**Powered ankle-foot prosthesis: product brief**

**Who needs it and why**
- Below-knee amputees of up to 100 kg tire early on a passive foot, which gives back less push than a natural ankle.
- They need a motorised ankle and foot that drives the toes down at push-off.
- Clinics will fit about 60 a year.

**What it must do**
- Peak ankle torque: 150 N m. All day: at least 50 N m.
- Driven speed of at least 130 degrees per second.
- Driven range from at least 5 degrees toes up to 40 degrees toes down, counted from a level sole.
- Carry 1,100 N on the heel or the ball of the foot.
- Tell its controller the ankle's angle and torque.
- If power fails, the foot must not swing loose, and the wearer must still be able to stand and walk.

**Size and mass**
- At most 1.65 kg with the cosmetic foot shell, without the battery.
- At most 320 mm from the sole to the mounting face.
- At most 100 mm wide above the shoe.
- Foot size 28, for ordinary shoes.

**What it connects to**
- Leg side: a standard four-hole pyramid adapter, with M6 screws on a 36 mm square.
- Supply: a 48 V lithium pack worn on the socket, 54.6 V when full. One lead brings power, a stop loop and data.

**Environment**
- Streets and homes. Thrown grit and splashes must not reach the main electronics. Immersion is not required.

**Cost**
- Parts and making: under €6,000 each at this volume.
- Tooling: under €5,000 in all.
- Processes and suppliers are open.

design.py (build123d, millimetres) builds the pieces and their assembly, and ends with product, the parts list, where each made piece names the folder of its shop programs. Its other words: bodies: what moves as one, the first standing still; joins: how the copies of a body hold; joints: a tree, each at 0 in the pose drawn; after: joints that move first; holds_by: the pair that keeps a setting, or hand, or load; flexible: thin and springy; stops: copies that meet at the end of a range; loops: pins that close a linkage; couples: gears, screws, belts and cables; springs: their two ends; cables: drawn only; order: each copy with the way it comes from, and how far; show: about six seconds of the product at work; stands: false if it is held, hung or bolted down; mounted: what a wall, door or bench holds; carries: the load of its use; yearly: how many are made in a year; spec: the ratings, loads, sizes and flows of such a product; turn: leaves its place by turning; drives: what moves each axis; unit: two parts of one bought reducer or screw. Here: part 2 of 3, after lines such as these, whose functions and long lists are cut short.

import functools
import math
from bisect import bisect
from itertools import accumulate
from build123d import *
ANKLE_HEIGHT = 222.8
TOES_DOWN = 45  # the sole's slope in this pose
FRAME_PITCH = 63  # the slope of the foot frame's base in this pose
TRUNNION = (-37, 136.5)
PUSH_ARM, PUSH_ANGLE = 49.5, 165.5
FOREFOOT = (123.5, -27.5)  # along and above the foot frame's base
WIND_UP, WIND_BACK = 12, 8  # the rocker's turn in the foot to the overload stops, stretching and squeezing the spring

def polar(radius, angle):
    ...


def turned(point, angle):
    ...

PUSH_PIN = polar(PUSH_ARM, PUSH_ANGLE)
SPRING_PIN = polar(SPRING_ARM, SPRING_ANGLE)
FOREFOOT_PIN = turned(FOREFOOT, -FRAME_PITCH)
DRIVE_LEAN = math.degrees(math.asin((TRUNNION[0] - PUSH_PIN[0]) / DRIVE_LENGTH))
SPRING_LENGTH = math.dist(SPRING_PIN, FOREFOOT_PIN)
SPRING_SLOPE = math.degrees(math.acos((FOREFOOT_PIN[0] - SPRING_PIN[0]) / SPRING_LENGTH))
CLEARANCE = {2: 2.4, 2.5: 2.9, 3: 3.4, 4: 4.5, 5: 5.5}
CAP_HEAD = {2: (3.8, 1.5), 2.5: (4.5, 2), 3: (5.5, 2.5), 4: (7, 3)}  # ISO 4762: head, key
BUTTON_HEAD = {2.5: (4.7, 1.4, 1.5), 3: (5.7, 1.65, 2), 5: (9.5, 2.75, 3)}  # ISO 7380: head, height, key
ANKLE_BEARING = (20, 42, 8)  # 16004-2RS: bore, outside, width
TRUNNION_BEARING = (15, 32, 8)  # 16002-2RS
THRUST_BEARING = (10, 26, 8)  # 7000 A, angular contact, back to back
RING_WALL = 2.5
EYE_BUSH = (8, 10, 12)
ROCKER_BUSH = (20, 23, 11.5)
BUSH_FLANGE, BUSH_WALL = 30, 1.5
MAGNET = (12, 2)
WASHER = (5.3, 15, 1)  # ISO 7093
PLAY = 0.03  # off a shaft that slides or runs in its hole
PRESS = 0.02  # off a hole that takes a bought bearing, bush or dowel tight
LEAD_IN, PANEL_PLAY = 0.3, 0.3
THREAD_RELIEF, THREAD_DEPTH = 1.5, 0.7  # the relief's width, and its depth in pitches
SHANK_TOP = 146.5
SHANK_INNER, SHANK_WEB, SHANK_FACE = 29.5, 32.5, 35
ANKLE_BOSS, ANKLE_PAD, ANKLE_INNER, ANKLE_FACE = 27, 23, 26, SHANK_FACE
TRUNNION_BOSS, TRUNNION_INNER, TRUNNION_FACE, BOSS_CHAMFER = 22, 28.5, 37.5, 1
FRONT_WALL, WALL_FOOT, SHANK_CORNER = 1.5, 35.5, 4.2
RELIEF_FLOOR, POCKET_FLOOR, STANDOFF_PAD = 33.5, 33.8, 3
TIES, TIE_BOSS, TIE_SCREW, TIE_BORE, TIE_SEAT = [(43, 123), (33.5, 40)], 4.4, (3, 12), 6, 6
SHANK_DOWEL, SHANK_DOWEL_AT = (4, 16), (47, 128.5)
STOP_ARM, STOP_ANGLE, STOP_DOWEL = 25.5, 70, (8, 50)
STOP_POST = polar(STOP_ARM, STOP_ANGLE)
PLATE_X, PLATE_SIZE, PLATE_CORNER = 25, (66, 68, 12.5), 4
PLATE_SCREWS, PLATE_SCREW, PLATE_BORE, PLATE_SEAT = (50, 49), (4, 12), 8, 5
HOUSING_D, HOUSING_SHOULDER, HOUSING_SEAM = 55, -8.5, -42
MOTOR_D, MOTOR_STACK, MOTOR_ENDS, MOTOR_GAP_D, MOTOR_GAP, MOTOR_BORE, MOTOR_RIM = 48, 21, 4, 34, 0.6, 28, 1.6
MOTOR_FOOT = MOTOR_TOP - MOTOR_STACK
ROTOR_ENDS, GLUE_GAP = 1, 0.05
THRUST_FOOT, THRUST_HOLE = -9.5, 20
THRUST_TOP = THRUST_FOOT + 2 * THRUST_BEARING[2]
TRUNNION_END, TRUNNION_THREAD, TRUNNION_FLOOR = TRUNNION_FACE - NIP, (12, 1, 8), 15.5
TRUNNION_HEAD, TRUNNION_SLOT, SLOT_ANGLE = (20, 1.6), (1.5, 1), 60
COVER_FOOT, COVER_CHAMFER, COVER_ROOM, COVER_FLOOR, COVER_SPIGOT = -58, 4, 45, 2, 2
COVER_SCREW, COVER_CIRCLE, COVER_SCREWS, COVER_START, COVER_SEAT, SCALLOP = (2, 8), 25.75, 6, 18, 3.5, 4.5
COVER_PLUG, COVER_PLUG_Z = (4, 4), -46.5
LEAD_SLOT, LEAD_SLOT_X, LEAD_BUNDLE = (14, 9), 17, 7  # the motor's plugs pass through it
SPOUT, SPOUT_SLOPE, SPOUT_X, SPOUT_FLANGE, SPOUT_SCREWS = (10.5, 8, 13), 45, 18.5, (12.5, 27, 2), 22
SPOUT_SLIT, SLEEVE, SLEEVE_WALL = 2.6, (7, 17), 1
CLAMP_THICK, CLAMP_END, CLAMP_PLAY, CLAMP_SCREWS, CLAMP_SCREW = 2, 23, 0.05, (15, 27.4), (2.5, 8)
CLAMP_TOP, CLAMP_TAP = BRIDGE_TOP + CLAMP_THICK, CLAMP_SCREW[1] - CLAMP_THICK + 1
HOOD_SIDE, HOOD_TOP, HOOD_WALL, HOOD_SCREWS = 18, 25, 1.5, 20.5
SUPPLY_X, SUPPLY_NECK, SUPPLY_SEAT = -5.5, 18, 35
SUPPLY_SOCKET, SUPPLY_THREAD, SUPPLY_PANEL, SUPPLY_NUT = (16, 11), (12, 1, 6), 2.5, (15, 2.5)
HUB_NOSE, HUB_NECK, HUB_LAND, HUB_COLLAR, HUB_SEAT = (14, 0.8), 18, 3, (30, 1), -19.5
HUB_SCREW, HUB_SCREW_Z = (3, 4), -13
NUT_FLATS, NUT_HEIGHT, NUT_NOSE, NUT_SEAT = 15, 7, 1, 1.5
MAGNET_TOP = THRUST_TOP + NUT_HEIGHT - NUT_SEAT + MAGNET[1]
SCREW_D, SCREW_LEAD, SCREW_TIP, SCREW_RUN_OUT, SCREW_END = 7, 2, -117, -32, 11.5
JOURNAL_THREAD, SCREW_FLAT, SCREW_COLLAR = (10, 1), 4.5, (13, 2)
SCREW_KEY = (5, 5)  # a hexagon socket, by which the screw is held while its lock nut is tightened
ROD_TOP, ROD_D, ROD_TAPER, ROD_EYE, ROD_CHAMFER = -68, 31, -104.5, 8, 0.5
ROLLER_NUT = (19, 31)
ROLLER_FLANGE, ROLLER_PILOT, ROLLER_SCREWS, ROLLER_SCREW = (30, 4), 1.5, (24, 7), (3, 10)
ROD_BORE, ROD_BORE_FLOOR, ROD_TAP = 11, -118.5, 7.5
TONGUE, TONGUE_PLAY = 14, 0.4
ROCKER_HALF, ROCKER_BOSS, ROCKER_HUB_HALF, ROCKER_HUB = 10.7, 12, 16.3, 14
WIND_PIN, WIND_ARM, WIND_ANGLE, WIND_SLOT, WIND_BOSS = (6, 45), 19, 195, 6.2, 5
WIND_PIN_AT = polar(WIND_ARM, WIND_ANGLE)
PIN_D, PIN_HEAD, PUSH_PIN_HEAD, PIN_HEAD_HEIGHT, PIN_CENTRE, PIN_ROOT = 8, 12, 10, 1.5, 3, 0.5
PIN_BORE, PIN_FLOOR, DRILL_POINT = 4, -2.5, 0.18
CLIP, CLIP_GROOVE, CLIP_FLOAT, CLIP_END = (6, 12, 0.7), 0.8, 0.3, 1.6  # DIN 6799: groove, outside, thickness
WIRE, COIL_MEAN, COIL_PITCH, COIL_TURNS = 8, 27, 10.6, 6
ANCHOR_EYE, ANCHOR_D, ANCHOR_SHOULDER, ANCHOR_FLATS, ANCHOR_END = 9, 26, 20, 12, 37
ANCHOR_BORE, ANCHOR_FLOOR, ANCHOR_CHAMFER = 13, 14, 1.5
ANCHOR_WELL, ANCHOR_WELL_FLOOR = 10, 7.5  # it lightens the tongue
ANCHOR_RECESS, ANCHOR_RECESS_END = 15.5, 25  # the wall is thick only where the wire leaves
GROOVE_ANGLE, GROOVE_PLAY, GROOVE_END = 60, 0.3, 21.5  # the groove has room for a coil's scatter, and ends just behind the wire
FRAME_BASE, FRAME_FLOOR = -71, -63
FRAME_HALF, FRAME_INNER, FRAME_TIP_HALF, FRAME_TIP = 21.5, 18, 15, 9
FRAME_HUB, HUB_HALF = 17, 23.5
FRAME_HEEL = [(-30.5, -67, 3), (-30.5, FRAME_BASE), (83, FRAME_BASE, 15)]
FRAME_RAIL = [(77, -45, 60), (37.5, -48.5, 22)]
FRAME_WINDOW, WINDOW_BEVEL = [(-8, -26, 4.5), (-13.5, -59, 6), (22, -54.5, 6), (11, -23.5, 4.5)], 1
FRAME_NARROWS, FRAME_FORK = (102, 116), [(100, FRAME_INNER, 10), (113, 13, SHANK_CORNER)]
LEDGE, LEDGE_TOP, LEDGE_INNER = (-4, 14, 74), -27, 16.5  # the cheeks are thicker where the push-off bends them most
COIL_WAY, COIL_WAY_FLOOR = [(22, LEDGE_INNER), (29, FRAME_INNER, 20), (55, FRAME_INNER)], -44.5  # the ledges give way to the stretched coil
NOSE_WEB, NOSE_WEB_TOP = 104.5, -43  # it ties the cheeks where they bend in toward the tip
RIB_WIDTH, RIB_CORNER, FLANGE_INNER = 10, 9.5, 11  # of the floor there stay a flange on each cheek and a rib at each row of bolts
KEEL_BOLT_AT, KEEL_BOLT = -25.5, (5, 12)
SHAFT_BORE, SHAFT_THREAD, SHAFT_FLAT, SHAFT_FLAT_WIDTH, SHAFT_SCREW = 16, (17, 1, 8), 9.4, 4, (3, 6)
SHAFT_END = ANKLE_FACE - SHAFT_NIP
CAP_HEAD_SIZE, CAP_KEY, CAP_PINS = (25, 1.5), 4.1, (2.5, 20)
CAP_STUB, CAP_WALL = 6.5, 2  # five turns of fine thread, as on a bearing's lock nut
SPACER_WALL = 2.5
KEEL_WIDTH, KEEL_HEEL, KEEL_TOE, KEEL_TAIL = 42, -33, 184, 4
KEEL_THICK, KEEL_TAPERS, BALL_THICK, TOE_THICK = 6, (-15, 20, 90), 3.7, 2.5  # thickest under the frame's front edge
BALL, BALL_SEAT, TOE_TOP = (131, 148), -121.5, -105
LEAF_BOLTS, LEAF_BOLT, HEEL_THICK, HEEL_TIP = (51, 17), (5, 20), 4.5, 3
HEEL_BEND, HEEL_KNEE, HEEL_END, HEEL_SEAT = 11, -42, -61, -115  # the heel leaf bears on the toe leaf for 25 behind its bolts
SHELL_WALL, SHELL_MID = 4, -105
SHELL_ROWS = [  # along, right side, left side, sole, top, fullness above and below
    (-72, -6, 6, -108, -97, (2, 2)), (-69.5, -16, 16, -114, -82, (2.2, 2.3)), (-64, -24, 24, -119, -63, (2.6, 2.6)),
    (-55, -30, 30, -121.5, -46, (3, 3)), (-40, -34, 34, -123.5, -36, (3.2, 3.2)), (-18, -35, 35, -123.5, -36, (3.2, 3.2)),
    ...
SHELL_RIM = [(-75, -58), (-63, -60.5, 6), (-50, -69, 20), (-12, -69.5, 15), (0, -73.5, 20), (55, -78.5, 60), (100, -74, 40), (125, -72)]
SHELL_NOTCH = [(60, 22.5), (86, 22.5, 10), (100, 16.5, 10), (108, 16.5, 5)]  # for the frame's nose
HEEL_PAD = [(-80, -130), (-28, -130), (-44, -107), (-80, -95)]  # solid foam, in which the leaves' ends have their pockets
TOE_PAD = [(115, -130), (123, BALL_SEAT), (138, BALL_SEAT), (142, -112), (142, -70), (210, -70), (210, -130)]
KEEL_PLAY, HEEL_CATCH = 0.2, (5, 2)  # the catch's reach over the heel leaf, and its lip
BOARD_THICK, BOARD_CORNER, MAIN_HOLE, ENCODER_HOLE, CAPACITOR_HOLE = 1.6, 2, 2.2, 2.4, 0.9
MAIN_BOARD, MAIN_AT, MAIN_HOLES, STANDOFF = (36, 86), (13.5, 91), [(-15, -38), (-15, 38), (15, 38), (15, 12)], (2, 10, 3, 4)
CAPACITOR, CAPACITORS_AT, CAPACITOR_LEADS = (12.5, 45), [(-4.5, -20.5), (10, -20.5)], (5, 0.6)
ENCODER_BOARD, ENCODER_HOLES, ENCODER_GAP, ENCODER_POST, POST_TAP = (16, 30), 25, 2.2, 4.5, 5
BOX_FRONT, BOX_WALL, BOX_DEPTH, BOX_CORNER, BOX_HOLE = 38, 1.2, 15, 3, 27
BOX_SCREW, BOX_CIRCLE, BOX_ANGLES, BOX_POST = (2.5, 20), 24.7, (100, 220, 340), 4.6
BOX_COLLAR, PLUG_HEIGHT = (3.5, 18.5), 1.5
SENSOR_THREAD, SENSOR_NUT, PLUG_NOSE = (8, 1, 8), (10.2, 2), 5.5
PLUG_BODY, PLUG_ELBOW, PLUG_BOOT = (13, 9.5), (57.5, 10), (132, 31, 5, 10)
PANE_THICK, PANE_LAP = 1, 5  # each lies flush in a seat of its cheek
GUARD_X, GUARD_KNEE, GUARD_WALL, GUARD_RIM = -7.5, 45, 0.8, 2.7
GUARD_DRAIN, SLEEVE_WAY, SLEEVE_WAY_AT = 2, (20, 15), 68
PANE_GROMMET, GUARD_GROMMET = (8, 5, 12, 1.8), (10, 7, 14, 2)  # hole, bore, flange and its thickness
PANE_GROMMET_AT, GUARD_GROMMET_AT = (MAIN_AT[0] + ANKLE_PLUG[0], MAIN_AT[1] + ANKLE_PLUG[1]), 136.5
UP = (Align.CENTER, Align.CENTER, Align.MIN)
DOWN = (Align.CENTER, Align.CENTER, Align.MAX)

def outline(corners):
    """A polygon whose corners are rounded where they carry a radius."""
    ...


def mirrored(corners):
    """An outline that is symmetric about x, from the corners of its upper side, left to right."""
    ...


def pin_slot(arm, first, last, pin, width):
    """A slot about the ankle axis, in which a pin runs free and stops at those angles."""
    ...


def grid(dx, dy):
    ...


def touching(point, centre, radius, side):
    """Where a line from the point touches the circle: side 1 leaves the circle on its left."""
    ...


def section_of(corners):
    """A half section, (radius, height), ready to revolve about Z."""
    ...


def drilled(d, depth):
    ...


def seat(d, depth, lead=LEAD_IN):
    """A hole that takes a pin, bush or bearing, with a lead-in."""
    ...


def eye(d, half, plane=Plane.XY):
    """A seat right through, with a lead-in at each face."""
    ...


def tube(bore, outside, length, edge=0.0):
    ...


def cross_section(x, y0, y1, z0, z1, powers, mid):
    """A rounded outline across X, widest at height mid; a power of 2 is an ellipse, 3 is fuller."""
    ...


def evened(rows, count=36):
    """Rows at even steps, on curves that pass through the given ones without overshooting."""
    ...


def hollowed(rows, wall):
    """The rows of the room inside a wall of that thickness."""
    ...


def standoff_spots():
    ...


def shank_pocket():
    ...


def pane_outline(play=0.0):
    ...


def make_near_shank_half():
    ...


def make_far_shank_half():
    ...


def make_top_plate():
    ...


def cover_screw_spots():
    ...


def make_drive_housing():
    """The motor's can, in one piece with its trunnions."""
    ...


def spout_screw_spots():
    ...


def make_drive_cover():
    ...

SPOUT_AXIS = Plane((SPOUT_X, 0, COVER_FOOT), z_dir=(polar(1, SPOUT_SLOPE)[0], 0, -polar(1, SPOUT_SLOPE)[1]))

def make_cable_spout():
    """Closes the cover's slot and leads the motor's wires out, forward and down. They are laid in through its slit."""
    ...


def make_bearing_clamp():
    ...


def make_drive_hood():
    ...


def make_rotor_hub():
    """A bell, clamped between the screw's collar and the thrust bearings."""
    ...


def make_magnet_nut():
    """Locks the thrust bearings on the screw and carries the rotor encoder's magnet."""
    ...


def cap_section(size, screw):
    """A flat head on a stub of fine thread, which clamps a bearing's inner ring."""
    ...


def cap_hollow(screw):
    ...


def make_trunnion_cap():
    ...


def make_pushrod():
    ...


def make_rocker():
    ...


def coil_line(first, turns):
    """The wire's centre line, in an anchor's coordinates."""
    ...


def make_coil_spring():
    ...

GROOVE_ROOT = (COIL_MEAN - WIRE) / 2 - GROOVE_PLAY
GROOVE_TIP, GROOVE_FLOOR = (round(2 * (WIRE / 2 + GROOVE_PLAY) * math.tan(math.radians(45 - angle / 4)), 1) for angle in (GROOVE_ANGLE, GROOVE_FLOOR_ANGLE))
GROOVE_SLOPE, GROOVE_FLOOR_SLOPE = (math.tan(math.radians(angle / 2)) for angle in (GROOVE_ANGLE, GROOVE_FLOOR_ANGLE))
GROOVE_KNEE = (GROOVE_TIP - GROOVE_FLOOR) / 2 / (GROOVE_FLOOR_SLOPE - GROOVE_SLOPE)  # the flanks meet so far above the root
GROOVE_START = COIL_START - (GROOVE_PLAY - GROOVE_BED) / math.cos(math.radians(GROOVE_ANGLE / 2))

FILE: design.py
def make_spring_anchor():
    """The coil screws into its groove and is bedded there in epoxy, so that it pulls and pushes without play. The pin's axis is y."""
    r = ANCHOR_D / 2
    x, z = touching((r, ANCHOR_SHOULDER), (0, 0), ANCHOR_EYE, -1)
    flank = [(0, GROOVE_FLOOR / 2), *[(height, GROOVE_TIP / 2 + height * GROOVE_SLOPE) for height in (GROOVE_KNEE, 5)]]
    first = (GROOVE_END - GROOVE_START) / COIL_PITCH
    with BuildPart() as groove:
        with BuildSketch(Plane.XZ):
            with Locations((GROOVE_ROOT, GROOVE_START)):
                Polygon(*[(height, -half) for height, half in flank], *flank[::-1], align=None)
        sweep(path=coil_line(0, 1), is_frenet=True)
    with BuildPart() as anchor:
        with BuildSketch(Plane.XZ):
            Polygon((0, 0), (x, z), (r, ANCHOR_SHOULDER), (r, ANCHOR_END - ANCHOR_CHAMFER), (r - ANCHOR_CHAMFER, ANCHOR_END), (0, ANCHOR_END), align=None)
            Circle(ANCHOR_EYE)
            split(bisect_by=Plane.YZ)
        revolve(axis=Axis.Z)
        for turn in (first, first + 1):
            add(Pos(0, 0, turn * COIL_PITCH) * Rot(0, 0, 360 * first) * groove.part, mode=Mode.SUBTRACT)
        with Locations(*[(0, way * (TONGUE + ANCHOR_D) / 2, ANCHOR_FLATS) for way in (-1, 1)]):
            Box(ANCHOR_D, ANCHOR_D, 30, align=DOWN, mode=Mode.SUBTRACT)
        eye(EYE_BUSH[1] - PRESS, TONGUE / 2, Plane.XZ)
        with Locations((0, 0, ANCHOR_END)):
            drilled(ANCHOR_BORE, ANCHOR_END - ANCHOR_FLOOR)
            drilled(ANCHOR_WELL, ANCHOR_END - ANCHOR_WELL_FLOOR)
        with Locations((0, 0, ANCHOR_RECESS_END)):
            drilled(ANCHOR_RECESS, ANCHOR_RECESS_END - ANCHOR_FLOOR)
    return anchor.part


def link_pin(head, grip):
    """A headed pin with a groove for an E-clip; its head bears on z = 0."""
    r, shank, groove = (PIN_D - PLAY) / 2, -grip - CLIP_FLOAT, -grip - CLIP_FLOAT - CLIP_GROOVE
    tip, top = groove - CLIP_END, PIN_HEAD_HEIGHT
    with BuildPart() as pin:
        revolve(section_of([
            (0, PIN_FLOOR + DRILL_POINT * PIN_BORE), (PIN_BORE / 2, PIN_FLOOR), (PIN_BORE / 2, tip), (r - 0.5, tip), (r, tip + 0.5),
            (r, groove), (CLIP[0] / 2, groove), (CLIP[0] / 2, shank), (r, shank), (r, 0, PIN_ROOT),
            (head / 2, 0), (head / 2, top - 0.5), (head / 2 - 0.5, top), (PIN_CENTRE / 2, top), (0, top - PIN_CENTRE / 2)]), Axis.Z)
    return pin.part


def make_pushrod_pin():
    return link_pin(PUSH_PIN_HEAD, 2 * ROCKER_HALF)


def make_spring_pin():
    return link_pin(PIN_HEAD, 2 * ROCKER_BOSS)


def make_forefoot_pin():
    return link_pin(PIN_HEAD, 2 * FRAME_TIP_HALF)


# ---- Foot
def both_sides(corners):
    """A plan, seen from above the foot frame's base, from the corners of one side."""
    return Plane.XZ * mirrored(corners)


def frame_plan():
    return both_sides([(-60, FRAME_HALF), (FRAME_NARROWS[0], FRAME_HALF, 10), (FRAME_NARROWS[1], FRAME_TIP_HALF, 6.5), (140, FRAME_TIP_HALF)])


def ledge_side():
    """A cheek's inner face below the hub, from the rear to the end of its ledge."""
    return [(-60, FRAME_INNER), (LEDGE[0], FRAME_INNER, 20), (LEDGE[1], LEDGE_INNER), (LEDGE[2], LEDGE_INNER)]


def web_corner():
    """Where that face, as it runs out toward the fork, meets the nose's web."""
    x, inner, _ = FRAME_FORK[0]
    return NOSE_WEB, LEDGE_INNER + (inner - LEDGE_INNER) * (NOSE_WEB - LEDGE[2]) / (x - LEDGE[2]), RIB_CORNER


def frame_rooms():
    """The room between the cheeks, in four steps: the level of each floor, and its plan."""
    tongue = (TONGUE + TONGUE_PLAY) / 2
    return [
        (LEDGE_TOP, both_sides([(-60, FRAME_INNER), (LEDGE[2], FRAME_INNER)])),
        (COIL_WAY_FLOOR, both_sides(COIL_WAY)),
        (NOSE_WEB_TOP, both_sides([*ledge_side(), *FRAME_FORK, (FRAME_FORK[1][0], tongue), (140, tongue)])),
        (FRAME_FLOOR, both_sides([*ledge_side(), web_corner()]))]


def floor_windows():
    """Behind and before the middle rib."""
    side, half = ledge_side(), RIB_WIDTH / 2
    return [
        both_sides([(KEEL_BOLT_AT + half, FRAME_INNER, 6.5), *side[1:3], (LEAF_BOLTS[0] - half, FLANGE_INNER, RIB_CORNER)]),
        both_sides([(LEAF_BOLTS[0] + half, FLANGE_INNER, RIB_CORNER), side[3], web_corner()])]


SHAFT_SCREW_AT = -(HUB_HALF + FRAME_INNER) / 2


def keel_bolts():
    """Thread, place along the base and place across it: the rear bolt, then the two that also hold the heel leaf."""
    return [(KEEL_BOLT[0], KEEL_BOLT_AT, 0), *[(LEAF_BOLT[0], LEAF_BOLTS[0], way * LEAF_BOLTS[1] / 2) for way in (-1, 1)]]


def wind_slot():
    """It limits the spring's travel."""
    rest = WIND_ANGLE + FRAME_PITCH
    return pin_slot(WIND_ARM, rest - WIND_UP, rest + WIND_BACK, WIND_PIN[0], WIND_SLOT)


def frame_side():
    hub = (0, 0)
    with BuildSketch() as side:
        add(outline([
            touching(FRAME_HEEL[0][:2], hub, FRAME_HUB, -1), *FRAME_HEEL, touching(FRAME_HEEL[-1][:2], FOREFOOT, FRAME_TIP, 1),
            touching(FRAME_RAIL[0][:2], FOREFOOT, FRAME_TIP, -1), *FRAME_RAIL, touching(FRAME_RAIL[-1][:2], hub, FRAME_HUB, 1)]))
        Circle(FRAME_HUB)
        with Locations(FOREFOOT):
            Circle(FRAME_TIP)
        add(outline(FRAME_WINDOW), mode=Mode.SUBTRACT)
    return side.sketch


def make_foot_frame():
    with BuildPart() as frame:
        extrude(frame_side(), FRAME_HALF, both=True)
        chamfer([edge for face in frame.faces().filter_by(Axis.Z) for edge in face.inner_wires()[0].edges()], WINDOW_BEVEL)
        extrude(frame_plan(), 80, both=True, mode=Mode.INTERSECT)
        Cylinder(FRAME_HUB, 2 * HUB_HALF)
        eye(ANKLE_BEARING[0], HUB_HALF)
        eye(PIN_D, FRAME_TIP_HALF, Plane.XY.shift_origin(FOREFOOT))
        extrude(wind_slot(), HUB_HALF, both=True, mode=Mode.SUBTRACT)
        for level, room in frame_rooms() + [(FRAME_BASE, window) for window in floor_windows()]:
            extrude(Pos(0, level) * room, FRAME_HUB - level, dir=(0, 1, 0), mode=Mode.SUBTRACT)
        for d, x, across in keel_bolts():
            with Locations(Plane((x, FRAME_BASE, across), z_dir=(0, -1, 0))):
                drilled(d, FRAME_FLOOR - FRAME_BASE)
        with Locations(Plane((0, FRAME_HUB, SHAFT_SCREW_AT), z_dir=(0, 1, 0))):
            drilled(SHAFT_SCREW[0], FRAME_HUB)
    return frame.part


def make_ankle_shaft():
    with BuildPart() as shaft:
        Cylinder((ANKLE_BEARING[0] - PLAY) / 2, 2 * SHAFT_END)
        chamfer(shaft.edges().filter_by(GeomType.CIRCLE), 0.5)
        Hole(SHAFT_BORE / 2)
        with Locations(*[Plane((0, 0, way * SHAFT_END), z_dir=(0, 0, way)) for way in (-1, 1)]):
            drilled(SHAFT_THREAD[0], SHAFT_THREAD[2])
        with Locations((0, SHAFT_FLAT, SHAFT_SCREW_AT)):  # flat for the set screw
            Box(20, 5, SHAFT_FLAT_WIDTH, align=(Align.CENTER, Align.MIN, Align.CENTER), mode=Mode.SUBTRACT)
    return shaft.part


def make_ankle_cap():
    with BuildPart() as cap:
        revolve(cap_section(CAP_HEAD_SIZE, SHAFT_THREAD), Axis.Z)
        cap_hollow(SHAFT_THREAD)
        with BuildSketch():
            RegularPolygon(CAP_KEY / 2, 6, major_radius=False)
        extrude(amount=CAP_STUB, both=True, mode=Mode.SUBTRACT)
    return cap.part


def make_magnet_cap():
    with BuildPart() as cap:
        revolve(cap_section(CAP_HEAD_SIZE, SHAFT_THREAD), Axis.Z)
        cap_hollow(SHAFT_THREAD)
        with Locations((0, 0, CAP_HEAD_SIZE[1])):
            seat(MAGNET[0] + GLUE_GAP, MAGNET[1])
            with GridLocations(CAP_PINS[1], 0, 2, 1):  # for a pin spanner
                drilled(CAP_PINS[0], CAP_HEAD_SIZE[1])
    return cap.part


def make_ankle_spacer():
    return tube(ANKLE_BEARING[0] + 0.1, ANKLE_BEARING[0] + 2 * SPACER_WALL, ANKLE_FACE - ANKLE_BEARING[2] - HUB_HALF, LEAD_IN)


def under_frame(along, below=0.0):
    """A point that far under the foot frame's base, in the level foot's sizes."""
    return turned((along, FRAME_BASE - below), TOES_DOWN - FRAME_PITCH)


BASE = Rot(0, FRAME_PITCH - TOES_DOWN, 0) * Pos(0, 0, FRAME_BASE)  # the frame's base in the level foot


def leaf_plan(start, end, start_radius, end_radius, play=0.0):
    half, rear, front = KEEL_WIDTH / 2 + play, start_radius + play, end_radius + play
    return outline([(start - play, -half, rear), (end + play, -half, front), (end + play, half, front), (start - play, half, rear)])


def toe_blade(play=0.0):
    """The toe leaf without its holes, with that much room over it and round it."""
    (tail, rear, front), tip, ball = KEEL_TAPERS, KEEL_TOE + 1, BALL_SEAT + BALL_THICK
    (x, z), slope = under_frame(KEEL_HEEL), math.tan(math.radians(FRAME_PITCH - TOES_DOWN))
    top = [(x, z), (x + (z - ball) / slope, ball, 25), (BALL[1], ball, 30), (tip, TOE_TOP)]
    bottom = [
        (tip, TOE_TOP - TOE_THICK), (BALL[1], BALL_SEAT, 33), (BALL[0], BALL_SEAT, 29), (*under_frame(front, KEEL_THICK), 200), (*under_frame(rear, KEEL_THICK), 100),
        (*under_frame(tail, KEEL_TAIL), 100), under_frame(KEEL_HEEL, KEEL_TAIL)]
    with BuildPart() as blade:
        extrude(Plane.XZ * outline([(c[0], c[1] + play, *c[2:]) for c in top] + bottom), KEEL_WIDTH, both=True)
        extrude(leaf_plan(x, KEEL_TOE, 9, 18, play), -140, mode=Mode.INTERSECT)
    return blade.part


def make_toe_leaf():
    with BuildPart() as leaf:
        add(toe_blade())
        for d, x, across in keel_bolts():
            with Locations(BASE * Pos(x, across, 0)):
                drilled(CLEARANCE[d], KEEL_THICK)
    return leaf.part


def make_heel_leaf():
    under, front = KEEL_THICK + HEEL_THICK, LEAF_BOLTS[0] + 11
    top = [under_frame(front, KEEL_THICK), (*under_frame(HEEL_BEND, KEEL_THICK), 22), (HEEL_KNEE, HEEL_SEAT + HEEL_TIP, 15), (HEEL_END - 1, HEEL_SEAT + HEEL_TIP)]
    bottom = [(HEEL_END - 1, HEEL_SEAT), (HEEL_KNEE + 1.5, HEEL_SEAT, 18), (*under_frame(HEEL_BEND + 3.5, under), 17.5), under_frame(front, under)]
    with BuildPart() as leaf:
        extrude(Plane.XZ * outline(top + bottom), KEEL_WIDTH, both=True)
        extrude(leaf_plan(HEEL_END, 100, 20, 1), -140, mode=Mode.INTERSECT)
        for d, x, across in keel_bolts()[1:]:
            with Locations(BASE * Pos(x, across, 0)):
                drilled(CLEARANCE[d], under)
    return leaf.part


def washer_seats():
    """Under the leaves at each of the keel's bolts, with z down."""
    grips = (KEEL_TAIL, KEEL_THICK + HEEL_THICK, KEEL_THICK + HEEL_THICK)
    return [BASE * Pos(x, across, -grip) * Rot(180, 0, 0) for (_, x, across), grip in zip(keel_bolts(), grips)]


def shell_body(wall=0.0):
    rows = hollowed(SHELL_ROWS, wall) if wall else SHELL_ROWS
    return Solid.make_loft([cross_section(*row, SHELL_MID) for row in evened(rows)])


def heel_pocket():
    """The heel leaf's end slides down a ramp and snaps under its lip."""
    (reach, lip), back, z = HEEL_CATCH, HEEL_END - 1, HEEL_SEAT + HEEL_TIP + KEEL_PLAY
    side = [(back, HEEL_SEAT), (-25, HEEL_SEAT), (-25, z + 14), (back - 2, z + 14), (HEEL_END + reach, z + lip), (HEEL_END + reach, z), (back, z)]
    with BuildPart() as pocket:
        extrude(Plane.XZ * outline(side), KEEL_WIDTH, both=True)
        extrude(leaf_plan(HEEL_END, 0, 20, 1, KEEL_PLAY), -140, mode=Mode.INTERSECT)
    return pocket.part


def make_foot_shell():
    with BuildPart() as room:
        add(shell_body(SHELL_WALL))
        for pad in (HEEL_PAD, TOE_PAD):
            extrude(Plane.XZ * outline(pad), 60, both=True, mode=Mode.SUBTRACT)
    with BuildPart() as shell:
        add(shell_body())
        for hollow in (room.part, heel_pocket(), toe_blade(KEEL_PLAY)):
            add(hollow, mode=Mode.SUBTRACT)
        extrude(Plane.XZ * outline(SHELL_RIM + [(SHELL_RIM[-1][0], 0), (SHELL_RIM[0][0], 0)]), 60, both=True, mode=Mode.SUBTRACT)
        extrude(Plane.XY.offset(SHELL_MID) * mirrored(SHELL_NOTCH), 50, dir=(0, 0, 1), mode=Mode.SUBTRACT)
    return shell.part


# ---- Boards and the ankle encoder's box
def capacitor_holes():
    return [(x + way * CAPACITOR_LEADS[0] / 2, y + CAPACITOR[1] / 2 + 3) for x, y in CAPACITORS_AT for way in (-1, 1)]


def make_main_board():
    with BuildPart() as board:
        with BuildSketch():
            RectangleRounded(*MAIN_BOARD, BOARD_CORNER)
            with Locations(*MAIN_HOLES):
                Circle(MAIN_HOLE / 2, mode=Mode.SUBTRACT)
            with Locations(*capacitor_holes()):
                Circle(CAPACITOR_HOLE / 2, mode=Mode.SUBTRACT)
        extrude(amount=BOARD_THICK)
    return board.part


def make_encoder_board():
    with BuildPart() as board:
        with BuildSketch():
            RectangleRounded(*ENCODER_BOARD, BOARD_CORNER)
            with GridLocations(0, ENCODER_HOLES, 1, 2):
                Circle(ENCODER_HOLE / 2, mode=Mode.SUBTRACT)
        extrude(amount=BOARD_THICK)
    return board.part


def box_plan(inset=0.0):
    r, front = ANKLE_BOSS - inset, BOX_FRONT - inset
    with BuildSketch() as plan:
        add(outline([(0, -r), (front, -r, BOX_CORNER - inset), (front, r, BOX_CORNER - inset), (0, r)]))
        Circle(r)
    return plan.sketch


def box_screw_spots():
    return [polar(BOX_CIRCLE, a) for a in BOX_ANGLES]


BOX_BOARD = CAP_HEAD_SIZE[1] + ENCODER_GAP + 0.3  # from the ankle's face to the board
PLUG_LEVEL = (BOX_WALL + BOX_DEPTH) / 2


def make_box_floor():
    with BuildPart() as floor:
        with BuildSketch():
            add(box_plan())
            Circle(BOX_HOLE / 2, mode=Mode.SUBTRACT)
            with Locations(*box_screw_spots()):
                Circle(CLEARANCE[BOX_SCREW[0]] / 2, mode=Mode.SUBTRACT)
        extrude(amount=-BOX_WALL)
    return floor.part

def make_encoder_box():
    """It lies on the far side of the ankle: its open side looks up, at z = -BOX_WALL."""
    roof = BOX_WALL - BOX_DEPTH
    with BuildPart() as box:
        extrude(Plane.XY.offset(-BOX_DEPTH) * box_plan(), BOX_DEPTH - BOX_WALL)
        fillet(box.edges().group_by(Axis.Z)[0], 1)
        with Locations((BOX_FRONT - 2, PLUG_HEIGHT - 1, -PLUG_LEVEL)):
            Box(BOX_COLLAR[0] + 2, BOX_COLLAR[1], BOX_DEPTH - BOX_WALL, align=(Align.MIN, Align.CENTER, Align.CENTER))
        extrude(Plane.XY.offset(roof) * box_plan(BOX_WALL), BOX_DEPTH, mode=Mode.SUBTRACT)
        with Locations(*[(*spot, -BOX_WALL) for spot in box_screw_spots()]):
            Cylinder(BOX_POST / 2, BOX_DEPTH - 2 * BOX_WALL, align=DOWN)
            drilled(CLEARANCE[BOX_SCREW[0]], BOX_DEPTH)
        with Locations((0, 0, -BOX_BOARD - BOARD_THICK)):
            with GridLocations(0, ENCODER_HOLES, 1, 2):
                Cylinder(2.6, -BOX_BOARD - BOARD_THICK - roof, align=DOWN)
                drilled(1.7, 6.5)
        with Locations(Plane((BOX_FRONT + BOX_COLLAR[0], PLUG_HEIGHT, -PLUG_LEVEL), z_dir=(1, 0, 0))):
            drilled(SENSOR_THREAD[0] + PANEL_PLAY, BOX_COLLAR[0] + BOX_WALL)
    return box.part


# ---- Covers of the main board
def make_near_pane():
    with BuildPart() as pane:
        extrude(pane_outline(), PANE_THICK)
    return pane.part


def make_far_pane():
    """The ankle encoder's lead passes through it."""
    with BuildPart() as pane:
        extrude(pane_outline(), PANE_THICK)
        with Locations((*PANE_GROMMET_AT, PANE_THICK)):
            drilled(PANE_GROMMET[0], PANE_THICK)
    return pane.part


def on_guard(height):
    """A place on the guard's rear face, with z to the rear."""
    return Plane((GUARD_X, height, 0), x_dir=(0, 1, 0), z_dir=(-1, 0, 0))


def guard_profile(wall):
    """From the top plate down behind the board, and forward under it to the lower tie's boss."""
    x, y = TIES[1]
    with BuildSketch() as profile:
        add(outline([(GUARD_X, SHANK_TOP), (GUARD_X, GUARD_KNEE, SHANK_CORNER), (x, y - GUARD_RIM), (x, SHANK_TOP)]))
        offset(amount=-wall, mode=Mode.SUBTRACT)
        with Locations((GUARD_X + GUARD_RIM, SHANK_TOP)):
            Rectangle(x - GUARD_X, 2 * GUARD_RIM, align=(Align.MIN, Align.MAX), mode=Mode.SUBTRACT)
        with Locations((x, y)):
            Rectangle(2 * GUARD_RIM, SHANK_TOP, align=(Align.CENTER, Align.MIN), mode=Mode.SUBTRACT)
            Circle(TIE_BOSS + PANEL_PLAY, mode=Mode.SUBTRACT)
    return profile.sketch


def make_board_guard():
    """Its rims lie on the cheeks, and its tongues fill the rear corners of their pockets. The motor's sleeve plays in its wall, and lets air in."""
    width, tongue = 2 * SHANK_INNER - PANEL_PLAY, POCKET_FLOOR - SHANK_INNER - PANEL_PLAY
    far, near = Plane.XY.offset(-SHANK_INNER), Plane.XY.offset(width - SHANK_INNER)
    with BuildSketch() as corner:
        add(shank_pocket())
        offset(amount=-PANEL_PLAY)
        add(guard_profile(GUARD_RIM), mode=Mode.INTERSECT)
    with BuildPart() as guard:
        extrude(far * guard_profile(GUARD_WALL), width, dir=(0, 0, 1))
        for side, outward in ((far, -1), (near, 1)):
            extrude(side * guard_profile(GUARD_RIM), GUARD_WALL, dir=(0, 0, -outward))
            extrude(side * corner.sketch, tongue, dir=(0, 0, outward))
        chamfer([edge for end in (0, -1) for edge in guard.edges().group_by(Axis.Z)[end]], LEAD_IN)
        with BuildSketch(on_guard(SLEEVE_WAY_AT)):
            SlotOverall(*SLEEVE_WAY)
        extrude(amount=-GUARD_WALL, mode=Mode.SUBTRACT)
        with Locations(on_guard(GUARD_GROMMET_AT)):
            drilled(GUARD_GROMMET[0], GUARD_WALL)
        with Locations(Plane((TIES[1][0] - TIE_BOSS, GUARD_KNEE, 0), z_dir=(0, 1, 0))):
            drilled(GUARD_DRAIN, GUARD_KNEE)
    return guard.part


# ---- Bought parts
def key_socket(across, top, depth):
    extrude(Plane.XY.offset(top) * Face(Wire.make_polygon([polar(across / math.sqrt(3), 60 * k) for k in range(6)])), -depth, mode=Mode.SUBTRACT)


def cap_screw(d, length):
    head, key = CAP_HEAD[d]
    with BuildPart() as screw:
        Cylinder(head / 2, d, align=UP)
        chamfer(screw.edges().sort_by(Axis.Z)[-1], 0.08 * d)
        Cylinder(d / 2, length, align=DOWN)
        key_socket(key, d, 0.55 * d)
    return screw.part


def button_screw(d, length):
    head, height, key = BUTTON_HEAD[d]
    with BuildPart() as screw:
        revolve(section_of([(0, -length), (d / 2, -length), (d / 2, 0), (head / 2, 0), (head / 2, 0.15 * height), (0.4 * head, 0.6 * height), (0.22 * head, height), (0, height)]), Axis.Z)
        key_socket(key, height, 0.8 * height)
    return screw.part


def set_screw(d, length):
    with BuildPart() as screw:
        Cylinder(d / 2, length, align=DOWN)
        chamfer(screw.edges().sort_by(Axis.Z)[0], 0.12 * d)
        key_socket(d / 2, 0, 0.4 * length)
    return screw.part


def tapping_screw():
    with BuildPart() as screw:
        revolve(section_of([(0, -6.5), (0.2, -6.5), (1.1, -4.7), (1.1, 0), (2.1, 0), (2.1, 1), (1.4, 1.8), (0, 1.8)]), Axis.Z)
    return screw.part


def dowel(d, length):
    with BuildPart() as pin:
        Cylinder(d / 2, length, align=UP)
        chamfer(pin.edges().filter_by(GeomType.CIRCLE), 0.1 * d)
    return pin.part


def e_clip():
    groove, outside, thick = CLIP
    with BuildPart() as clip:
        with BuildSketch():
            Circle(outside / 2)
            Circle(groove / 2, mode=Mode.SUBTRACT)
            Polygon((0, -0.42 * groove), (0.3 * groove, -0.42 * groove), (outside, -groove), (outside, groove), (0.3 * groove, 0.42 * groove), (0, 0.42 * groove), align=None, mode=Mode.SUBTRACT)
        extrude(amount=thick)
    return clip.part


def standoff():
    d, length, stud, flats = STANDOFF
    with BuildPart() as post:
        with BuildSketch():
            RegularPolygon(flats / 2, 6, major_radius=False)
        extrude(amount=length)
        Cylinder(d / 2, stud, align=DOWN)
        with Locations((0, 0, length)):
            drilled(d, 5)
    return post.part


def inner_ring(size, wall):
    return tube(size[0], size[0] + 2 * wall, size[2], 0.2)


def outer_ring(size, wall):
    return tube(size[1] - 2 * wall, size[1], size[2], 0.2)


def bearing_seals(size):
    """Both lip seals, with the balls between them."""
    with BuildPart() as seals:
        with Locations((0, 0, 0.4)):
            add(tube(size[0] + 2 * RING_WALL + 0.1, size[1] - 2 * RING_WALL, size[2] - 0.8))
    return seals.part


def rocker_bush():
    bore, outside, length = ROCKER_BUSH
    with BuildPart() as bush:
        Cylinder(outside / 2, length - BUSH_WALL, align=DOWN)
        chamfer(bush.edges().sort_by(Axis.Z)[0], 0.3)
        Cylinder(BUSH_FLANGE / 2, BUSH_WALL, align=UP)
        Hole(bore / 2)
    return bush.part


def magnet():
    with BuildPart() as disc:
        Cylinder(MAGNET[0] / 2, MAGNET[1], align=UP)
        chamfer(disc.edges().filter_by(GeomType.CIRCLE), 0.15)
    return disc.part


def motor_stack():
    with BuildPart() as stack:
        add(tube(MOTOR_GAP_D, MOTOR_D, MOTOR_STACK))
        with PolarLocations(MOTOR_GAP_D / 2, 18):
            Box(2.4, 1.2, MOTOR_STACK, align=UP, mode=Mode.SUBTRACT)  # slot mouths
    return stack.part


def motor_windings():
    with BuildPart() as windings:
        with Locations((0, 0, -MOTOR_ENDS), (0, 0, MOTOR_STACK)):
            add(tube(MOTOR_GAP_D + 2.6, MOTOR_D - 2 * MOTOR_RIM, MOTOR_ENDS, 1))
    return windings.part


def motor_hall_board():
    with BuildPart() as board:
        with Locations((0, 0, -MOTOR_ENDS - 1.2)):
            add(tube(MOTOR_GAP_D + 0.8, MOTOR_D - 2 * MOTOR_RIM, 1.2))
    return board.part


def motor_rotor():
    outer, length = MOTOR_GAP_D / 2 - MOTOR_GAP, MOTOR_STACK + 2 * ROTOR_ENDS
    with BuildPart() as rotor:
        add(tube(MOTOR_BORE, 2 * outer, length))
        with PolarLocations(outer, 20):
            Box(2.4, 0.5, length, align=UP, mode=Mode.SUBTRACT)  # between the magnets
    return rotor.part


def roller_screw():
    r, journal, (collar, thick) = SCREW_D / 2, JOURNAL_THREAD[0] / 2, SCREW_COLLAR
    with BuildPart() as screw:
        revolve(section_of([
            (0, SCREW_TIP), (r - 0.5, SCREW_TIP), (r, SCREW_TIP + 0.5), (r, HUB_SEAT - thick, 2), (collar / 2, HUB_SEAT - thick), (collar / 2, HUB_SEAT),
            (journal, HUB_SEAT), (journal, SCREW_END - 0.5), (journal - 0.5, SCREW_END), (0, SCREW_END)]), Axis.Z)
        with Locations((0, -SCREW_FLAT, HUB_SCREW_Z)):  # flat for the hub's set screw
            Box(2 * journal, 2, 4, align=(Align.CENTER, Align.MAX, Align.CENTER), mode=Mode.SUBTRACT)
        key_socket(SCREW_KEY[0], SCREW_END, SCREW_KEY[1])
    return screw.part


def roller_nut():
    (d, length), (flange, thick) = ROLLER_NUT, ROLLER_FLANGE
    with BuildPart() as nut:
        with Locations((0, 0, ROD_TOP)):
            Cylinder(flange / 2, thick, align=UP)
            Box(flange + 1, TONGUE, thick, align=UP, mode=Mode.INTERSECT)
            Cylinder(d / 2, length, align=UP)
            Cylinder((ROD_BORE - PLAY) / 2, ROLLER_PILOT, align=DOWN)
        chamfer([nut.edges().sort_by(Axis.Z)[k] for k in (0, -1)], 0.5)
        Hole(SCREW_D / 2, 100)
        with Locations(*[(*spot, ROD_TOP + thick) for spot in grid(*ROLLER_SCREWS)]):
            drilled(CLEARANCE[ROLLER_SCREW[0]], thick)
    return nut.part


def lead_sleeve():
    """Shrunk over the spout and onto the wires, which it seals and grips."""
    (start, end), r, mouth = SLEEVE, SPOUT[0] / 2 + GLUE_GAP, SPOUT[2]
    with BuildPart() as sleeve:
        revolve(section_of([
            (r, start), (r + SLEEVE_WALL, start), (r + SLEEVE_WALL, mouth + 1, 3), (r, end), (LEAD_BUNDLE / 2, end), (LEAD_BUNDLE / 2, mouth), (r, mouth)]), Axis.Z)
    return sleeve.part


def grommet(hole, bore, flange, thick):
    """For a panel of 1 mm, whose outer face lies on z = 0."""
    with BuildPart() as ring:
        with Locations((0, 0, 0), (0, 0, -PANE_THICK - thick)):
            Cylinder(flange / 2, thick, align=UP)
        fillet(ring.edges().filter_by(GeomType.CIRCLE), 0.4 * thick)
        Cylinder(hole / 2, PANE_THICK, align=DOWN)
        Hole(bore / 2)
        fillet([ring.edges().group_by(Axis.Z)[end].sort_by(SortBy.RADIUS)[0] for end in (0, -1)], 0.2 * thick)
    return ring.part


def supply_socket():
    (d, height), (thread, _, tail) = SUPPLY_SOCKET, SUPPLY_THREAD
    with BuildPart() as socket:
        revolve(section_of([(0, -tail), (thread / 2, -tail), (thread / 2, 0), (d / 2, 0), (d / 2, height - 1), (d / 2 - 1, height), (d / 2 - 2, height), (d / 2 - 2, height - 9), (0, height - 9)]), Axis.Z)
        with Locations((0, 0, height - 9)):
            with PolarLocations(3.5, 6):
                Cylinder(0.75, 7, align=UP)
            with Locations((0, d / 2 - 2)):
                Box(2, 2, 8, align=UP)  # its key
    return socket.part


def sensor_socket():
    thread, _, tail = SENSOR_THREAD
    with BuildPart() as socket:
        Cylinder(thread / 2, tail, align=DOWN)
        Cylinder(PLUG_BODY[0] / 2, 1, align=UP)
        with Locations((0, 0, 1)):
            drilled(PLUG_NOSE, 6)
    return socket.part


def ring_nut(d, outside, thick):
    with BuildPart() as nut:
        Cylinder(outside / 2, thick, align=DOWN)
        drilled(d, thick)
        with Locations((0, 0, -thick)):
            Box(outside, 1.2, 0.6, align=UP, mode=Mode.SUBTRACT)  # notches for its key
    return nut.part


def sensor_plug():
    """A moulded angle plug with its bend-relief boot, in the shank's side sizes."""
    start = BOX_FRONT + BOX_COLLAR[0] + 1
    angle, length, thin, thick = PLUG_BOOT
    root = Vector(start + PLUG_BODY[1] - 3, PLUG_HEIGHT + 3)
    with BuildPart() as plug:
        with Locations(Plane((start, PLUG_HEIGHT, 0), z_dir=(1, 0, 0))):
            Cylinder(PLUG_BODY[0] / 2, PLUG_BODY[1], align=UP)
            Cylinder(PLUG_NOSE / 2, 5.5, align=DOWN)
        with Locations(Plane(root, z_dir=Vector(PLUG_ELBOW) - root)):
            Cylinder(thin / 2 - 0.3, (Vector(PLUG_ELBOW) - root).length, align=UP)
        boot = Plane(PLUG_ELBOW, z_dir=(*polar(1, angle), 0))
        revolve(boot * section_of([(0, -3), (thin / 2 - 1, -3), (thin / 2 + 0.2, -1.5), (thin / 2 + 0.2, 7), (thick / 2, 15), (thick / 2, length - 2), (thin / 2, length), (0, length)]), Axis(boot.origin, boot.z_dir))
    return plug.part


def capacitor():
    """It lies on the board, with its leads bent down."""
    (d, length), (apart, wire) = CAPACITOR, CAPACITOR_LEADS
    with BuildPart() as can:
        with Locations((0, 0, d / 2)):
            Cylinder(d / 2, length, rotation=(90, 0, 0))
        fillet(can.edges().filter_by(GeomType.CIRCLE), 1.5)
        with GridLocations(apart, 0, 2, 1):
            with Locations((0, length / 2 + 1.5, d / 2)):
                Cylinder(wire / 2, 4, rotation=(90, 0, 0))
            with Locations((0, length / 2 + 3, d / 2 + 0.5)):
                Cylinder(wire / 2 + 0.05, d / 2 + BOARD_THICK + 1.5, align=DOWN)
    return can.part


# ---- Places
ANKLE = Pos(0, 0, ANKLE_HEIGHT)
SIDE = ANKLE * Rot(90, 0, 0)  # side sizes, with z toward the near side
FRAME = SIDE * Rot(0, 0, -FRAME_PITCH)
FOOT = ANKLE * Rot(0, TOES_DOWN, 0)
DRIVE = ANKLE * Pos(TRUNNION[0], 0, TRUNNION[1]) * Rot(0, DRIVE_LEAN, 0)
UPPER_ANCHOR = ANKLE * Pos(SPRING_PIN[0], 0, SPRING_PIN[1]) * Rot(0, 90 + SPRING_SLOPE, 0) * Rot(0, 0, 180)
LOWER_ANCHOR = UPPER_ANCHOR * Pos(0, 0, SPRING_LENGTH) * Rot(180, 0, 0)
PLATE = ANKLE * Pos(PLATE_X, 0, SHANK_TOP)
BOARD_LEVEL = STANDOFF[1] - SHANK_INNER
BOARD = SIDE * Pos(*MAIN_AT, BOARD_LEVEL)
BOX = SIDE * Pos(0, 0, -ANKLE_FACE)
FAR_PANE = SIDE * Pos(0, 0, -SHANK_INNER - PANE_THICK)
FLIP = Rot(180, 0, 0)


def pair(centre, level):
    """Places on the near and the far side, each with z outward."""
    return [SIDE * Pos(*centre, level), SIDE * Pos(*centre, -level) * FLIP]


if __name__ == "__main__":
    ankle_seats = pair((0, 0), ANKLE_FACE - ANKLE_BEARING[2])
    trunnion_seats = pair(TRUNNION, TRUNNION_FACE - TRUNNION_BEARING[2])
    thrust_seats = [DRIVE * Pos(0, 0, THRUST_FOOT + k * THRUST_BEARING[2]) for k in (0, 1)]
    motor = DRIVE * Pos(0, 0, MOTOR_FOOT)
    pins = [(PUSH_PIN, ROCKER_HALF), (SPRING_PIN, ROCKER_BOSS), (FOREFOOT_PIN, FRAME_TIP_HALF)]
    rotor_board = MAGNET_TOP + ENCODER_GAP
    anchor, encoder_board, disc = make_spring_anchor(), make_encoder_board(), magnet()
    m2x4, m2x5 = cap_screw(2, 4), cap_screw(2, 5)
    assembly = Compound(children=[
        SIDE * make_far_shank_half(),  # Far shank half-1
        SIDE * make_near_shank_half(),  # Near shank half-1
        PLATE * make_top_plate(),  # Top plate-1
        *[PLATE * Pos(*spot, PLATE_SEAT) * cap_screw(*PLATE_SCREW) for spot in grid(*PLATE_SCREWS)],  # Plate screw
        *[SIDE * Pos(*tie, -TIE_SEAT) * FLIP * cap_screw(*TIE_SCREW) for tie in TIES],  # Tie screw
        SIDE * Pos(*SHANK_DOWEL_AT, -SHANK_DOWEL[1] / 2) * dowel(*SHANK_DOWEL),  # Shank dowel-1
        SIDE * Pos(*STOP_POST, -STOP_DOWEL[1] / 2) * dowel(*STOP_DOWEL),  # Stop dowel-1
        *[place * outer_ring(ANKLE_BEARING, RING_WALL) for place in ankle_seats],  # Ankle bearing outer ring
        *[place * bearing_seals(ANKLE_BEARING) for place in ankle_seats],  # Ankle bearing seals
        *[place * inner_ring(ANKLE_BEARING, RING_WALL) for place in ankle_seats],  # Ankle bearing inner ring
        *[place * outer_ring(TRUNNION_BEARING, RING_WALL) for place in trunnion_seats],  # Trunnion bearing outer ring
        *[place * bearing_seals(TRUNNION_BEARING) for place in trunnion_seats],  # Trunnion bearing seals
        *[place * inner_ring(TRUNNION_BEARING, RING_WALL) for place in trunnion_seats],  # Trunnion bearing inner ring
        *[SIDE * Pos(*spot, -SHANK_INNER) * standoff() for spot in standoff_spots()],  # Standoff
        BOARD * make_main_board(),  # Main board-1
        *[BOARD * Pos(*spot, BOARD_THICK) * capacitor() for spot in CAPACITORS_AT],  # Bus capacitor
        *[BOARD * Pos(*spot, BOARD_THICK) * m2x5 for spot in MAIN_HOLES],  # Board screw
        SIDE * Pos(0, 0, SHANK_INNER) * make_near_pane(),  # Near pane-1
        FAR_PANE * make_far_pane(),  # Far pane-1
        FAR_PANE * Pos(*PANE_GROMMET_AT) * FLIP * grommet(*PANE_GROMMET),  # Pane grommet-1
        SIDE * make_board_guard(),  # Board guard-1
        SIDE * on_guard(GUARD_GROMMET_AT).location * grommet(*GUARD_GROMMET),  # Guard grommet-1
        BOX * make_box_floor(),  # Box floor-1
        BOX * make_encoder_box(),  # Encoder box-1
        BOX * Pos(0, 0, -BOX_BOARD) * FLIP * encoder_board,  # Encoder board-1
        *[BOX * Pos(0, way * ENCODER_HOLES / 2, -BOX_BOARD) * tapping_screw() for way in (-1, 1)],  # Encoder screw
        *[BOX * Pos(*spot, -BOX_DEPTH) * FLIP * button_screw(*BOX_SCREW) for spot in box_screw_spots()],  # Box screw
        BOX * Pos(BOX_FRONT + BOX_COLLAR[0], PLUG_HEIGHT, -PLUG_LEVEL) * Rot(0, 90, 0) * sensor_socket(),  # Sensor socket-1
        BOX * Pos(BOX_FRONT - BOX_WALL, PLUG_HEIGHT, -PLUG_LEVEL) * Rot(0, 90, 0) * ring_nut(SENSOR_THREAD[0], *SENSOR_NUT),  # Sensor socket nut-1
        BOX * Pos(0, 0, -PLUG_LEVEL) * sensor_plug(),  # Sensor plug-1
        DRIVE * make_drive_housing(),  # Drive housing-1
        DRIVE * make_drive_cover(),  # Drive cover-1
        *[DRIVE * Pos(*spot, HOUSING_SEAM - COVER_SEAT) * FLIP * cap_screw(*COVER_SCREW) for spot in cover_screw_spots()],  # Cover screw
        DRIVE * make_cable_spout(),  # Cable spout-1
        DRIVE * SPOUT_AXIS.location * lead_sleeve(),  # Lead sleeve-1
        *[DRIVE * Pos(*spot, COVER_FOOT - SPOUT_FLANGE[2]) * FLIP * m2x5 for spot in spout_screw_spots()],  # Board screw
        motor * motor_stack(),  # Motor stack-1
        motor * motor_windings(),  # Motor windings-1
        motor * motor_hall_board(),  # Motor Hall board-1
        motor * Pos(0, 0, -ROTOR_ENDS) * motor_rotor(),  # Motor rotor-1
        *[place * outer_ring(THRUST_BEARING, 5.25) for place in thrust_seats],  # Thrust bearing outer ring
        *[place * inner_ring(THRUST_BEARING, 2.5) for place in thrust_seats],  # Thrust bearing inner ring
        DRIVE * make_bearing_clamp(),  # Bearing clamp-1
        *[DRIVE * Pos(*spot, CLAMP_TOP) * button_screw(*CLAMP_SCREW) for spot in grid(*CLAMP_SCREWS)],  # Clamp screw
        DRIVE * Pos(0, 0, rotor_board) * encoder_board,  # Encoder board-2
        *[DRIVE * Pos(0, way * ENCODER_HOLES / 2, rotor_board + BOARD_THICK) * m2x5 for way in (-1, 1)],  # Board screw
        DRIVE * make_drive_hood(),  # Drive hood-1
        *[DRIVE * Pos(0, way * HOOD_SCREWS, CLAMP_TOP + 2) * m2x4 for way in (-1, 1)],  # Hood screw
        DRIVE * Pos(SUPPLY_X, 0, SUPPLY_SEAT) * supply_socket(),  # Supply socket-1
        DRIVE * Pos(SUPPLY_X, 0, SUPPLY_SEAT - SUPPLY_PANEL) * ring_nut(SUPPLY_THREAD[0], *SUPPLY_NUT),  # Supply socket nut-1
        *[place * Rot(0, 0, SLOT_ANGLE) * make_trunnion_cap() for place in pair(TRUNNION, TRUNNION_FACE)],  # Trunnion cap
        DRIVE * roller_screw(),  # Roller screw-1
        DRIVE * make_rotor_hub(),  # Rotor hub-1
        DRIVE * Pos(0, -SCREW_FLAT - HUB_SCREW[1], HUB_SCREW_Z) * Rot(90, 0, 0) * set_screw(*HUB_SCREW),  # Hub screw-1
        DRIVE * Pos(0, 0.3 - HOUSING_D / 2, COVER_PLUG_Z) * Rot(90, 0, 0) * set_screw(*COVER_PLUG),  # Cover plug-1
        DRIVE * Pos(0, 0, THRUST_TOP) * make_magnet_nut(),  # Magnet nut-1
        DRIVE * Pos(0, 0, MAGNET_TOP - MAGNET[1]) * disc,  # Magnet-1
        DRIVE * roller_nut(),  # Roller nut-1
        DRIVE * make_pushrod(),  # Pushrod-1
        *[DRIVE * Pos(*spot, ROD_TOP + ROLLER_FLANGE[1]) * button_screw(*ROLLER_SCREW) for spot in grid(*ROLLER_SCREWS)],  # Nut screw
        *[SIDE * Pos(*centre, -EYE_BUSH[2] / 2) * tube(*EYE_BUSH, 0.2) for centre, _ in pins],  # Eye bush
        SIDE * make_rocker(),  # Rocker-1
        *[place * rocker_bush() for place in pair((0, 0), ROCKER_HUB_HALF)],  # Rocker bush
        SIDE * Pos(*WIND_PIN_AT, -WIND_PIN[1] / 2) * dowel(*WIND_PIN),  # Wind-up pin-1
        SIDE * Pos(*PUSH_PIN, ROCKER_HALF) * make_pushrod_pin(),  # Pushrod pin-1
        SIDE * Pos(*SPRING_PIN, ROCKER_BOSS) * make_spring_pin(),  # Spring pin-1
        SIDE * Pos(*FOREFOOT_PIN, FRAME_TIP_HALF) * make_forefoot_pin(),  # Forefoot pin-1
        *[SIDE * Pos(*centre, -half - CLIP_FLOAT - CLIP[2]) * e_clip() for centre, half in pins],  # Pin clip
        UPPER_ANCHOR * anchor,  # Spring anchor-1
        LOWER_ANCHOR * anchor,  # Spring anchor-2
        UPPER_ANCHOR * make_coil_spring(),  # Coil spring-1
        FRAME * make_foot_frame(),  # Foot frame-1
        FRAME * make_ankle_shaft(),  # Ankle shaft-1
        FRAME * Pos(0, SHAFT_FLAT + SHAFT_SCREW[1], SHAFT_SCREW_AT) * Rot(-90, 0, 0) * set_screw(*SHAFT_SCREW),  # Shaft screw-1
        *[place * make_ankle_spacer() for place in pair((0, 0), HUB_HALF)],  # Ankle spacer
        SIDE * Pos(0, 0, ANKLE_FACE) * make_ankle_cap(),  # Ankle cap-1
        BOX * FLIP * make_magnet_cap(),  # Magnet cap-1
        BOX * FLIP * Pos(0, 0, CAP_HEAD_SIZE[1] - MAGNET[1]) * disc,  # Magnet-2
        FOOT * make_toe_leaf(),  # Toe leaf-1
        FOOT * make_heel_leaf(),  # Heel leaf-1
        *[FOOT * place * tube(*WASHER) for place in washer_seats()],  # Keel washer
        FOOT * washer_seats()[0] * Pos(0, 0, WASHER[2]) * button_screw(*KEEL_BOLT),  # Keel bolt-1
        *[FOOT * place * Pos(0, 0, WASHER[2]) * button_screw(*LEAF_BOLT) for place in washer_seats()[1:]],  # Leaf bolt
        FOOT * make_foot_shell(),  # Foot shell-1
    ])


# ---- Product
def point(place, x=0.0, y=0.0, z=0.0):
    return [round(v, 3) for v in (place * Pos(x, y, z)).position]


def way(place, x, y, z):
    return [round(v, 5) for v in ((place * Pos(x, y, z)).position - place.position).normalized()]


def copies(name, first, last=None):
    return [f"{name}-{k}" for k in (range(first, last + 1) if last else range(1, first + 1))]


def made(folder, material, finish, *threads):
    return {"folder": folder, "material": material, "finish": finish, **({"threads": list(threads)} if threads else {})}


def bought(name, material, finish, grams, *threads):
    return {"bought": name, "material": material, "finish": finish, "grams": grams, **({"threads": list(threads)} if threads else {})}


def thread(male, d, pitch, start, end):
    return {"male": male, "d": d, "pitch": pitch, "from": list(start), "to": list(end)}


def standard(norm, size, finish="blackened steel"):
    return {"bought": f"{norm} M{size[0]}x{size[1]}", "finish": finish}


def put(names, source=None, travel=30, **more):
    return {"put": [names] if isinstance(names, str) else names, **({"from": source, "travel": travel} if source else {}), **more}


def bearing(name, k):
    return [f"{name} bearing {part}-{k}" for part in ("outer ring", "seals", "inner ring")]


def rings(name, k):
    return [f"{name} bearing {part} ring-{k}" for part in ("outer", "inner")]


def along(body, place, *points):
    """Points of a cable's way, each with its heading, in the sizes of that place."""
    return [[body, point(place, *p[:3]), way(place, *p[3:])] for p in points]


def cable(d, finish, *stretches):
    return {"d": d, "finish": finish, "through": [p for stretch in stretches for p in stretch]}


def into_board(plug, along_plug, height):
    return along("shank", BOARD, (plug[0], plug[1] + along_plug, BOARD_THICK + height, 0, 0, -1))


def over_the_bridge(across):
    """Out under the hood's eave, and down the front of the trunnion block."""
    return along("drive", DRIVE, (11, across, 18.7, 1, 0, -0.55), (17.2, across, 9, 0.2, 0, -1))


def through_guard(up, level):
    return along("shank", SIDE, (GUARD_X, GUARD_GROMMET_AT + up, level, 1, -0.1, 0))


def from_socket(across, aside):
    return along("drive", DRIVE, (SUPPLY_X - 1, across, SUPPLY_SEAT - SUPPLY_THREAD[2], 0, 0, -1), (2, (across + aside) / 2, 21.3, 1, (aside - across) / 12, -0.1)) + over_the_bridge(aside)


def from_motor(out, across):
    """From the stator through the cover and the spout, and round in a loop that lets the drive swing."""
    mouth, loop = SLEEVE[1] / math.sqrt(2), 8.5 - out
    return along(
        "drive", DRIVE, (18.3 + out / 2, across, MOTOR_FOOT - MOTOR_ENDS - 1.2, 0, 0, -1), (LEAD_SLOT_X + out, across, COVER_FOOT + 5, 0, 0, -1),
        (SPOUT_X + mouth + 0.7 * out, across, COVER_FOOT - mouth + 0.7 * out, 1, 0, -1)) + along("shank", SIDE, (-5, 70.3 - loop, -across, 1, 0, 0), (loop - 5.5, 70.5, -across, 0, 1, 0))


ALLOY, SOFT_ALLOY, STEEL = "aluminium 7075-T6", "aluminium 6061-T6", "bearing steel"
BLACK, BLUE, BRIGHT = "#26221f anodised aluminium", "#0a68b4 anodised aluminium", "aluminium"
MOTOR = "frameless torque motor 48 x 21, bore 28, built to order for 48 V, 0.58 N m at 6 A, 1.6 N m peak, 3800 rpm, Hall sensors"
SCREW_SET = "planetary roller screw 7 x 2 with nut 19 x 31, flange and journal machined to order, 9 kN dynamic, 11 kN static"
BIG_BEARING, SMALL_BEARING = "ball bearing 16004-2RS, 20 x 42 x 8, 4 kN", "ball bearing 16002-2RS, 15 x 32 x 8, 2.8 kN"
ANGULAR_BEARING = "angular contact ball bearing 7000 A, 10 x 26 x 8, 5.35 kN dynamic, 7.9 kN static along its axis"
HARD_DOWEL = "hardened dowel pin {} m6 x {}, steel, ISO 8734"
LINED = "mild steel strip with sintered bronze and PTFE lining"
NEAR, FAR, ABOVE, ACROSS = [0, -1, 0], [0, 1, 0], [0, 0, 1], [0, 1, 0]
DRIVE_UP, DRIVE_DOWN = way(DRIVE, 0, 0, 1), way(DRIVE, 0, 0, -1)
FRAME_UP, FRAME_DOWN = way(FRAME, 0, 1, 0), way(FRAME, 0, -1, 0)
SPRING_UP = way(LOWER_ANCHOR, 0, 0, 1)
MOTOR_RATED, MOTOR_RPM, EFFICIENCY = 0.58, 3800, 0.88
ANKLE_TORQUE = 150  # the driver's limit: 15 A and 4 kN on the shortest lever, where the motor's peak gives 166
STATOR = ["Motor stack-1", "Motor windings-1", "Motor Hall board-1"]


def drive_length(toes_up):
    return math.dist(TRUNNION, polar(PUSH_ARM, PUSH_ANGLE + toes_up))


def gearing(toes_up):
    """Turns of the motor for one of the rocker. The pushrod's lever is 49 in this pose, 42 with the sole level and 38 at the toes-up stop."""
    x, y = polar(PUSH_ARM, PUSH_ANGLE + toes_up)
    return 2 * math.pi * (TRUNNION[0] * y - TRUNNION[1] * x) / drive_length(toes_up) / SCREW_LEAD


product = {
    "name": "Powered ankle-foot prosthesis",
    "yearly": 60,
    "pieces": {
        "Far shank half": made("far_shank_half", ALLOY, BLACK),
        "Near shank half": made("near_shank_half", ALLOY, BLACK),
        "Top plate": made("top_plate", ALLOY, BRIGHT),
        "Drive housing": made("drive_housing", ALLOY, BLUE, *[thread(False, *TRUNNION_THREAD[:2], (0, s * TRUNNION_END, 0), (0, s * (TRUNNION_END - TRUNNION_THREAD[2]), 0)) for s in (-1, 1)]),
        "Drive cover": made("drive_cover", SOFT_ALLOY, BLUE),
        "Cable spout": made("cable_spout", "PA12", "#0c2c5c plastic"),
        "Bearing clamp": made("bearing_clamp", ALLOY, BLACK),
        "Drive hood": made("drive_hood", "PA12", "black plastic"),
        "Rotor hub": made("rotor_hub", ALLOY, BRIGHT),
        "Magnet nut": made("magnet_nut", "stainless steel 303", "stainless steel", thread(False, *JOURNAL_THREAD, (0, 0, 0), (0, 0, NUT_HEIGHT - NUT_SEAT))),
        "Trunnion cap": made("trunnion_cap", ALLOY, BRIGHT, thread(True, *TRUNNION_THREAD[:2], (0, 0, -THREAD_RELIEF), (0, 0, -CAP_STUB))),
        "Pushrod": made("pushrod", ALLOY, BLACK),
        "Rocker": made("rocker", ALLOY, BLUE),
        "Spring anchor": made("spring_anchor", ALLOY, BLACK),
        "Coil spring": made("coil_spring", "spring steel", "#4d4535 steel"),
        "Pushrod pin": made("pushrod_pin", "stainless steel 420", "stainless steel"),
        "Spring pin": made("spring_pin", "stainless steel 420", "stainless steel"),
        "Forefoot pin": made("forefoot_pin", "stainless steel 420", "stainless steel"),
        "Foot frame": made("foot_frame", ALLOY, BLACK),
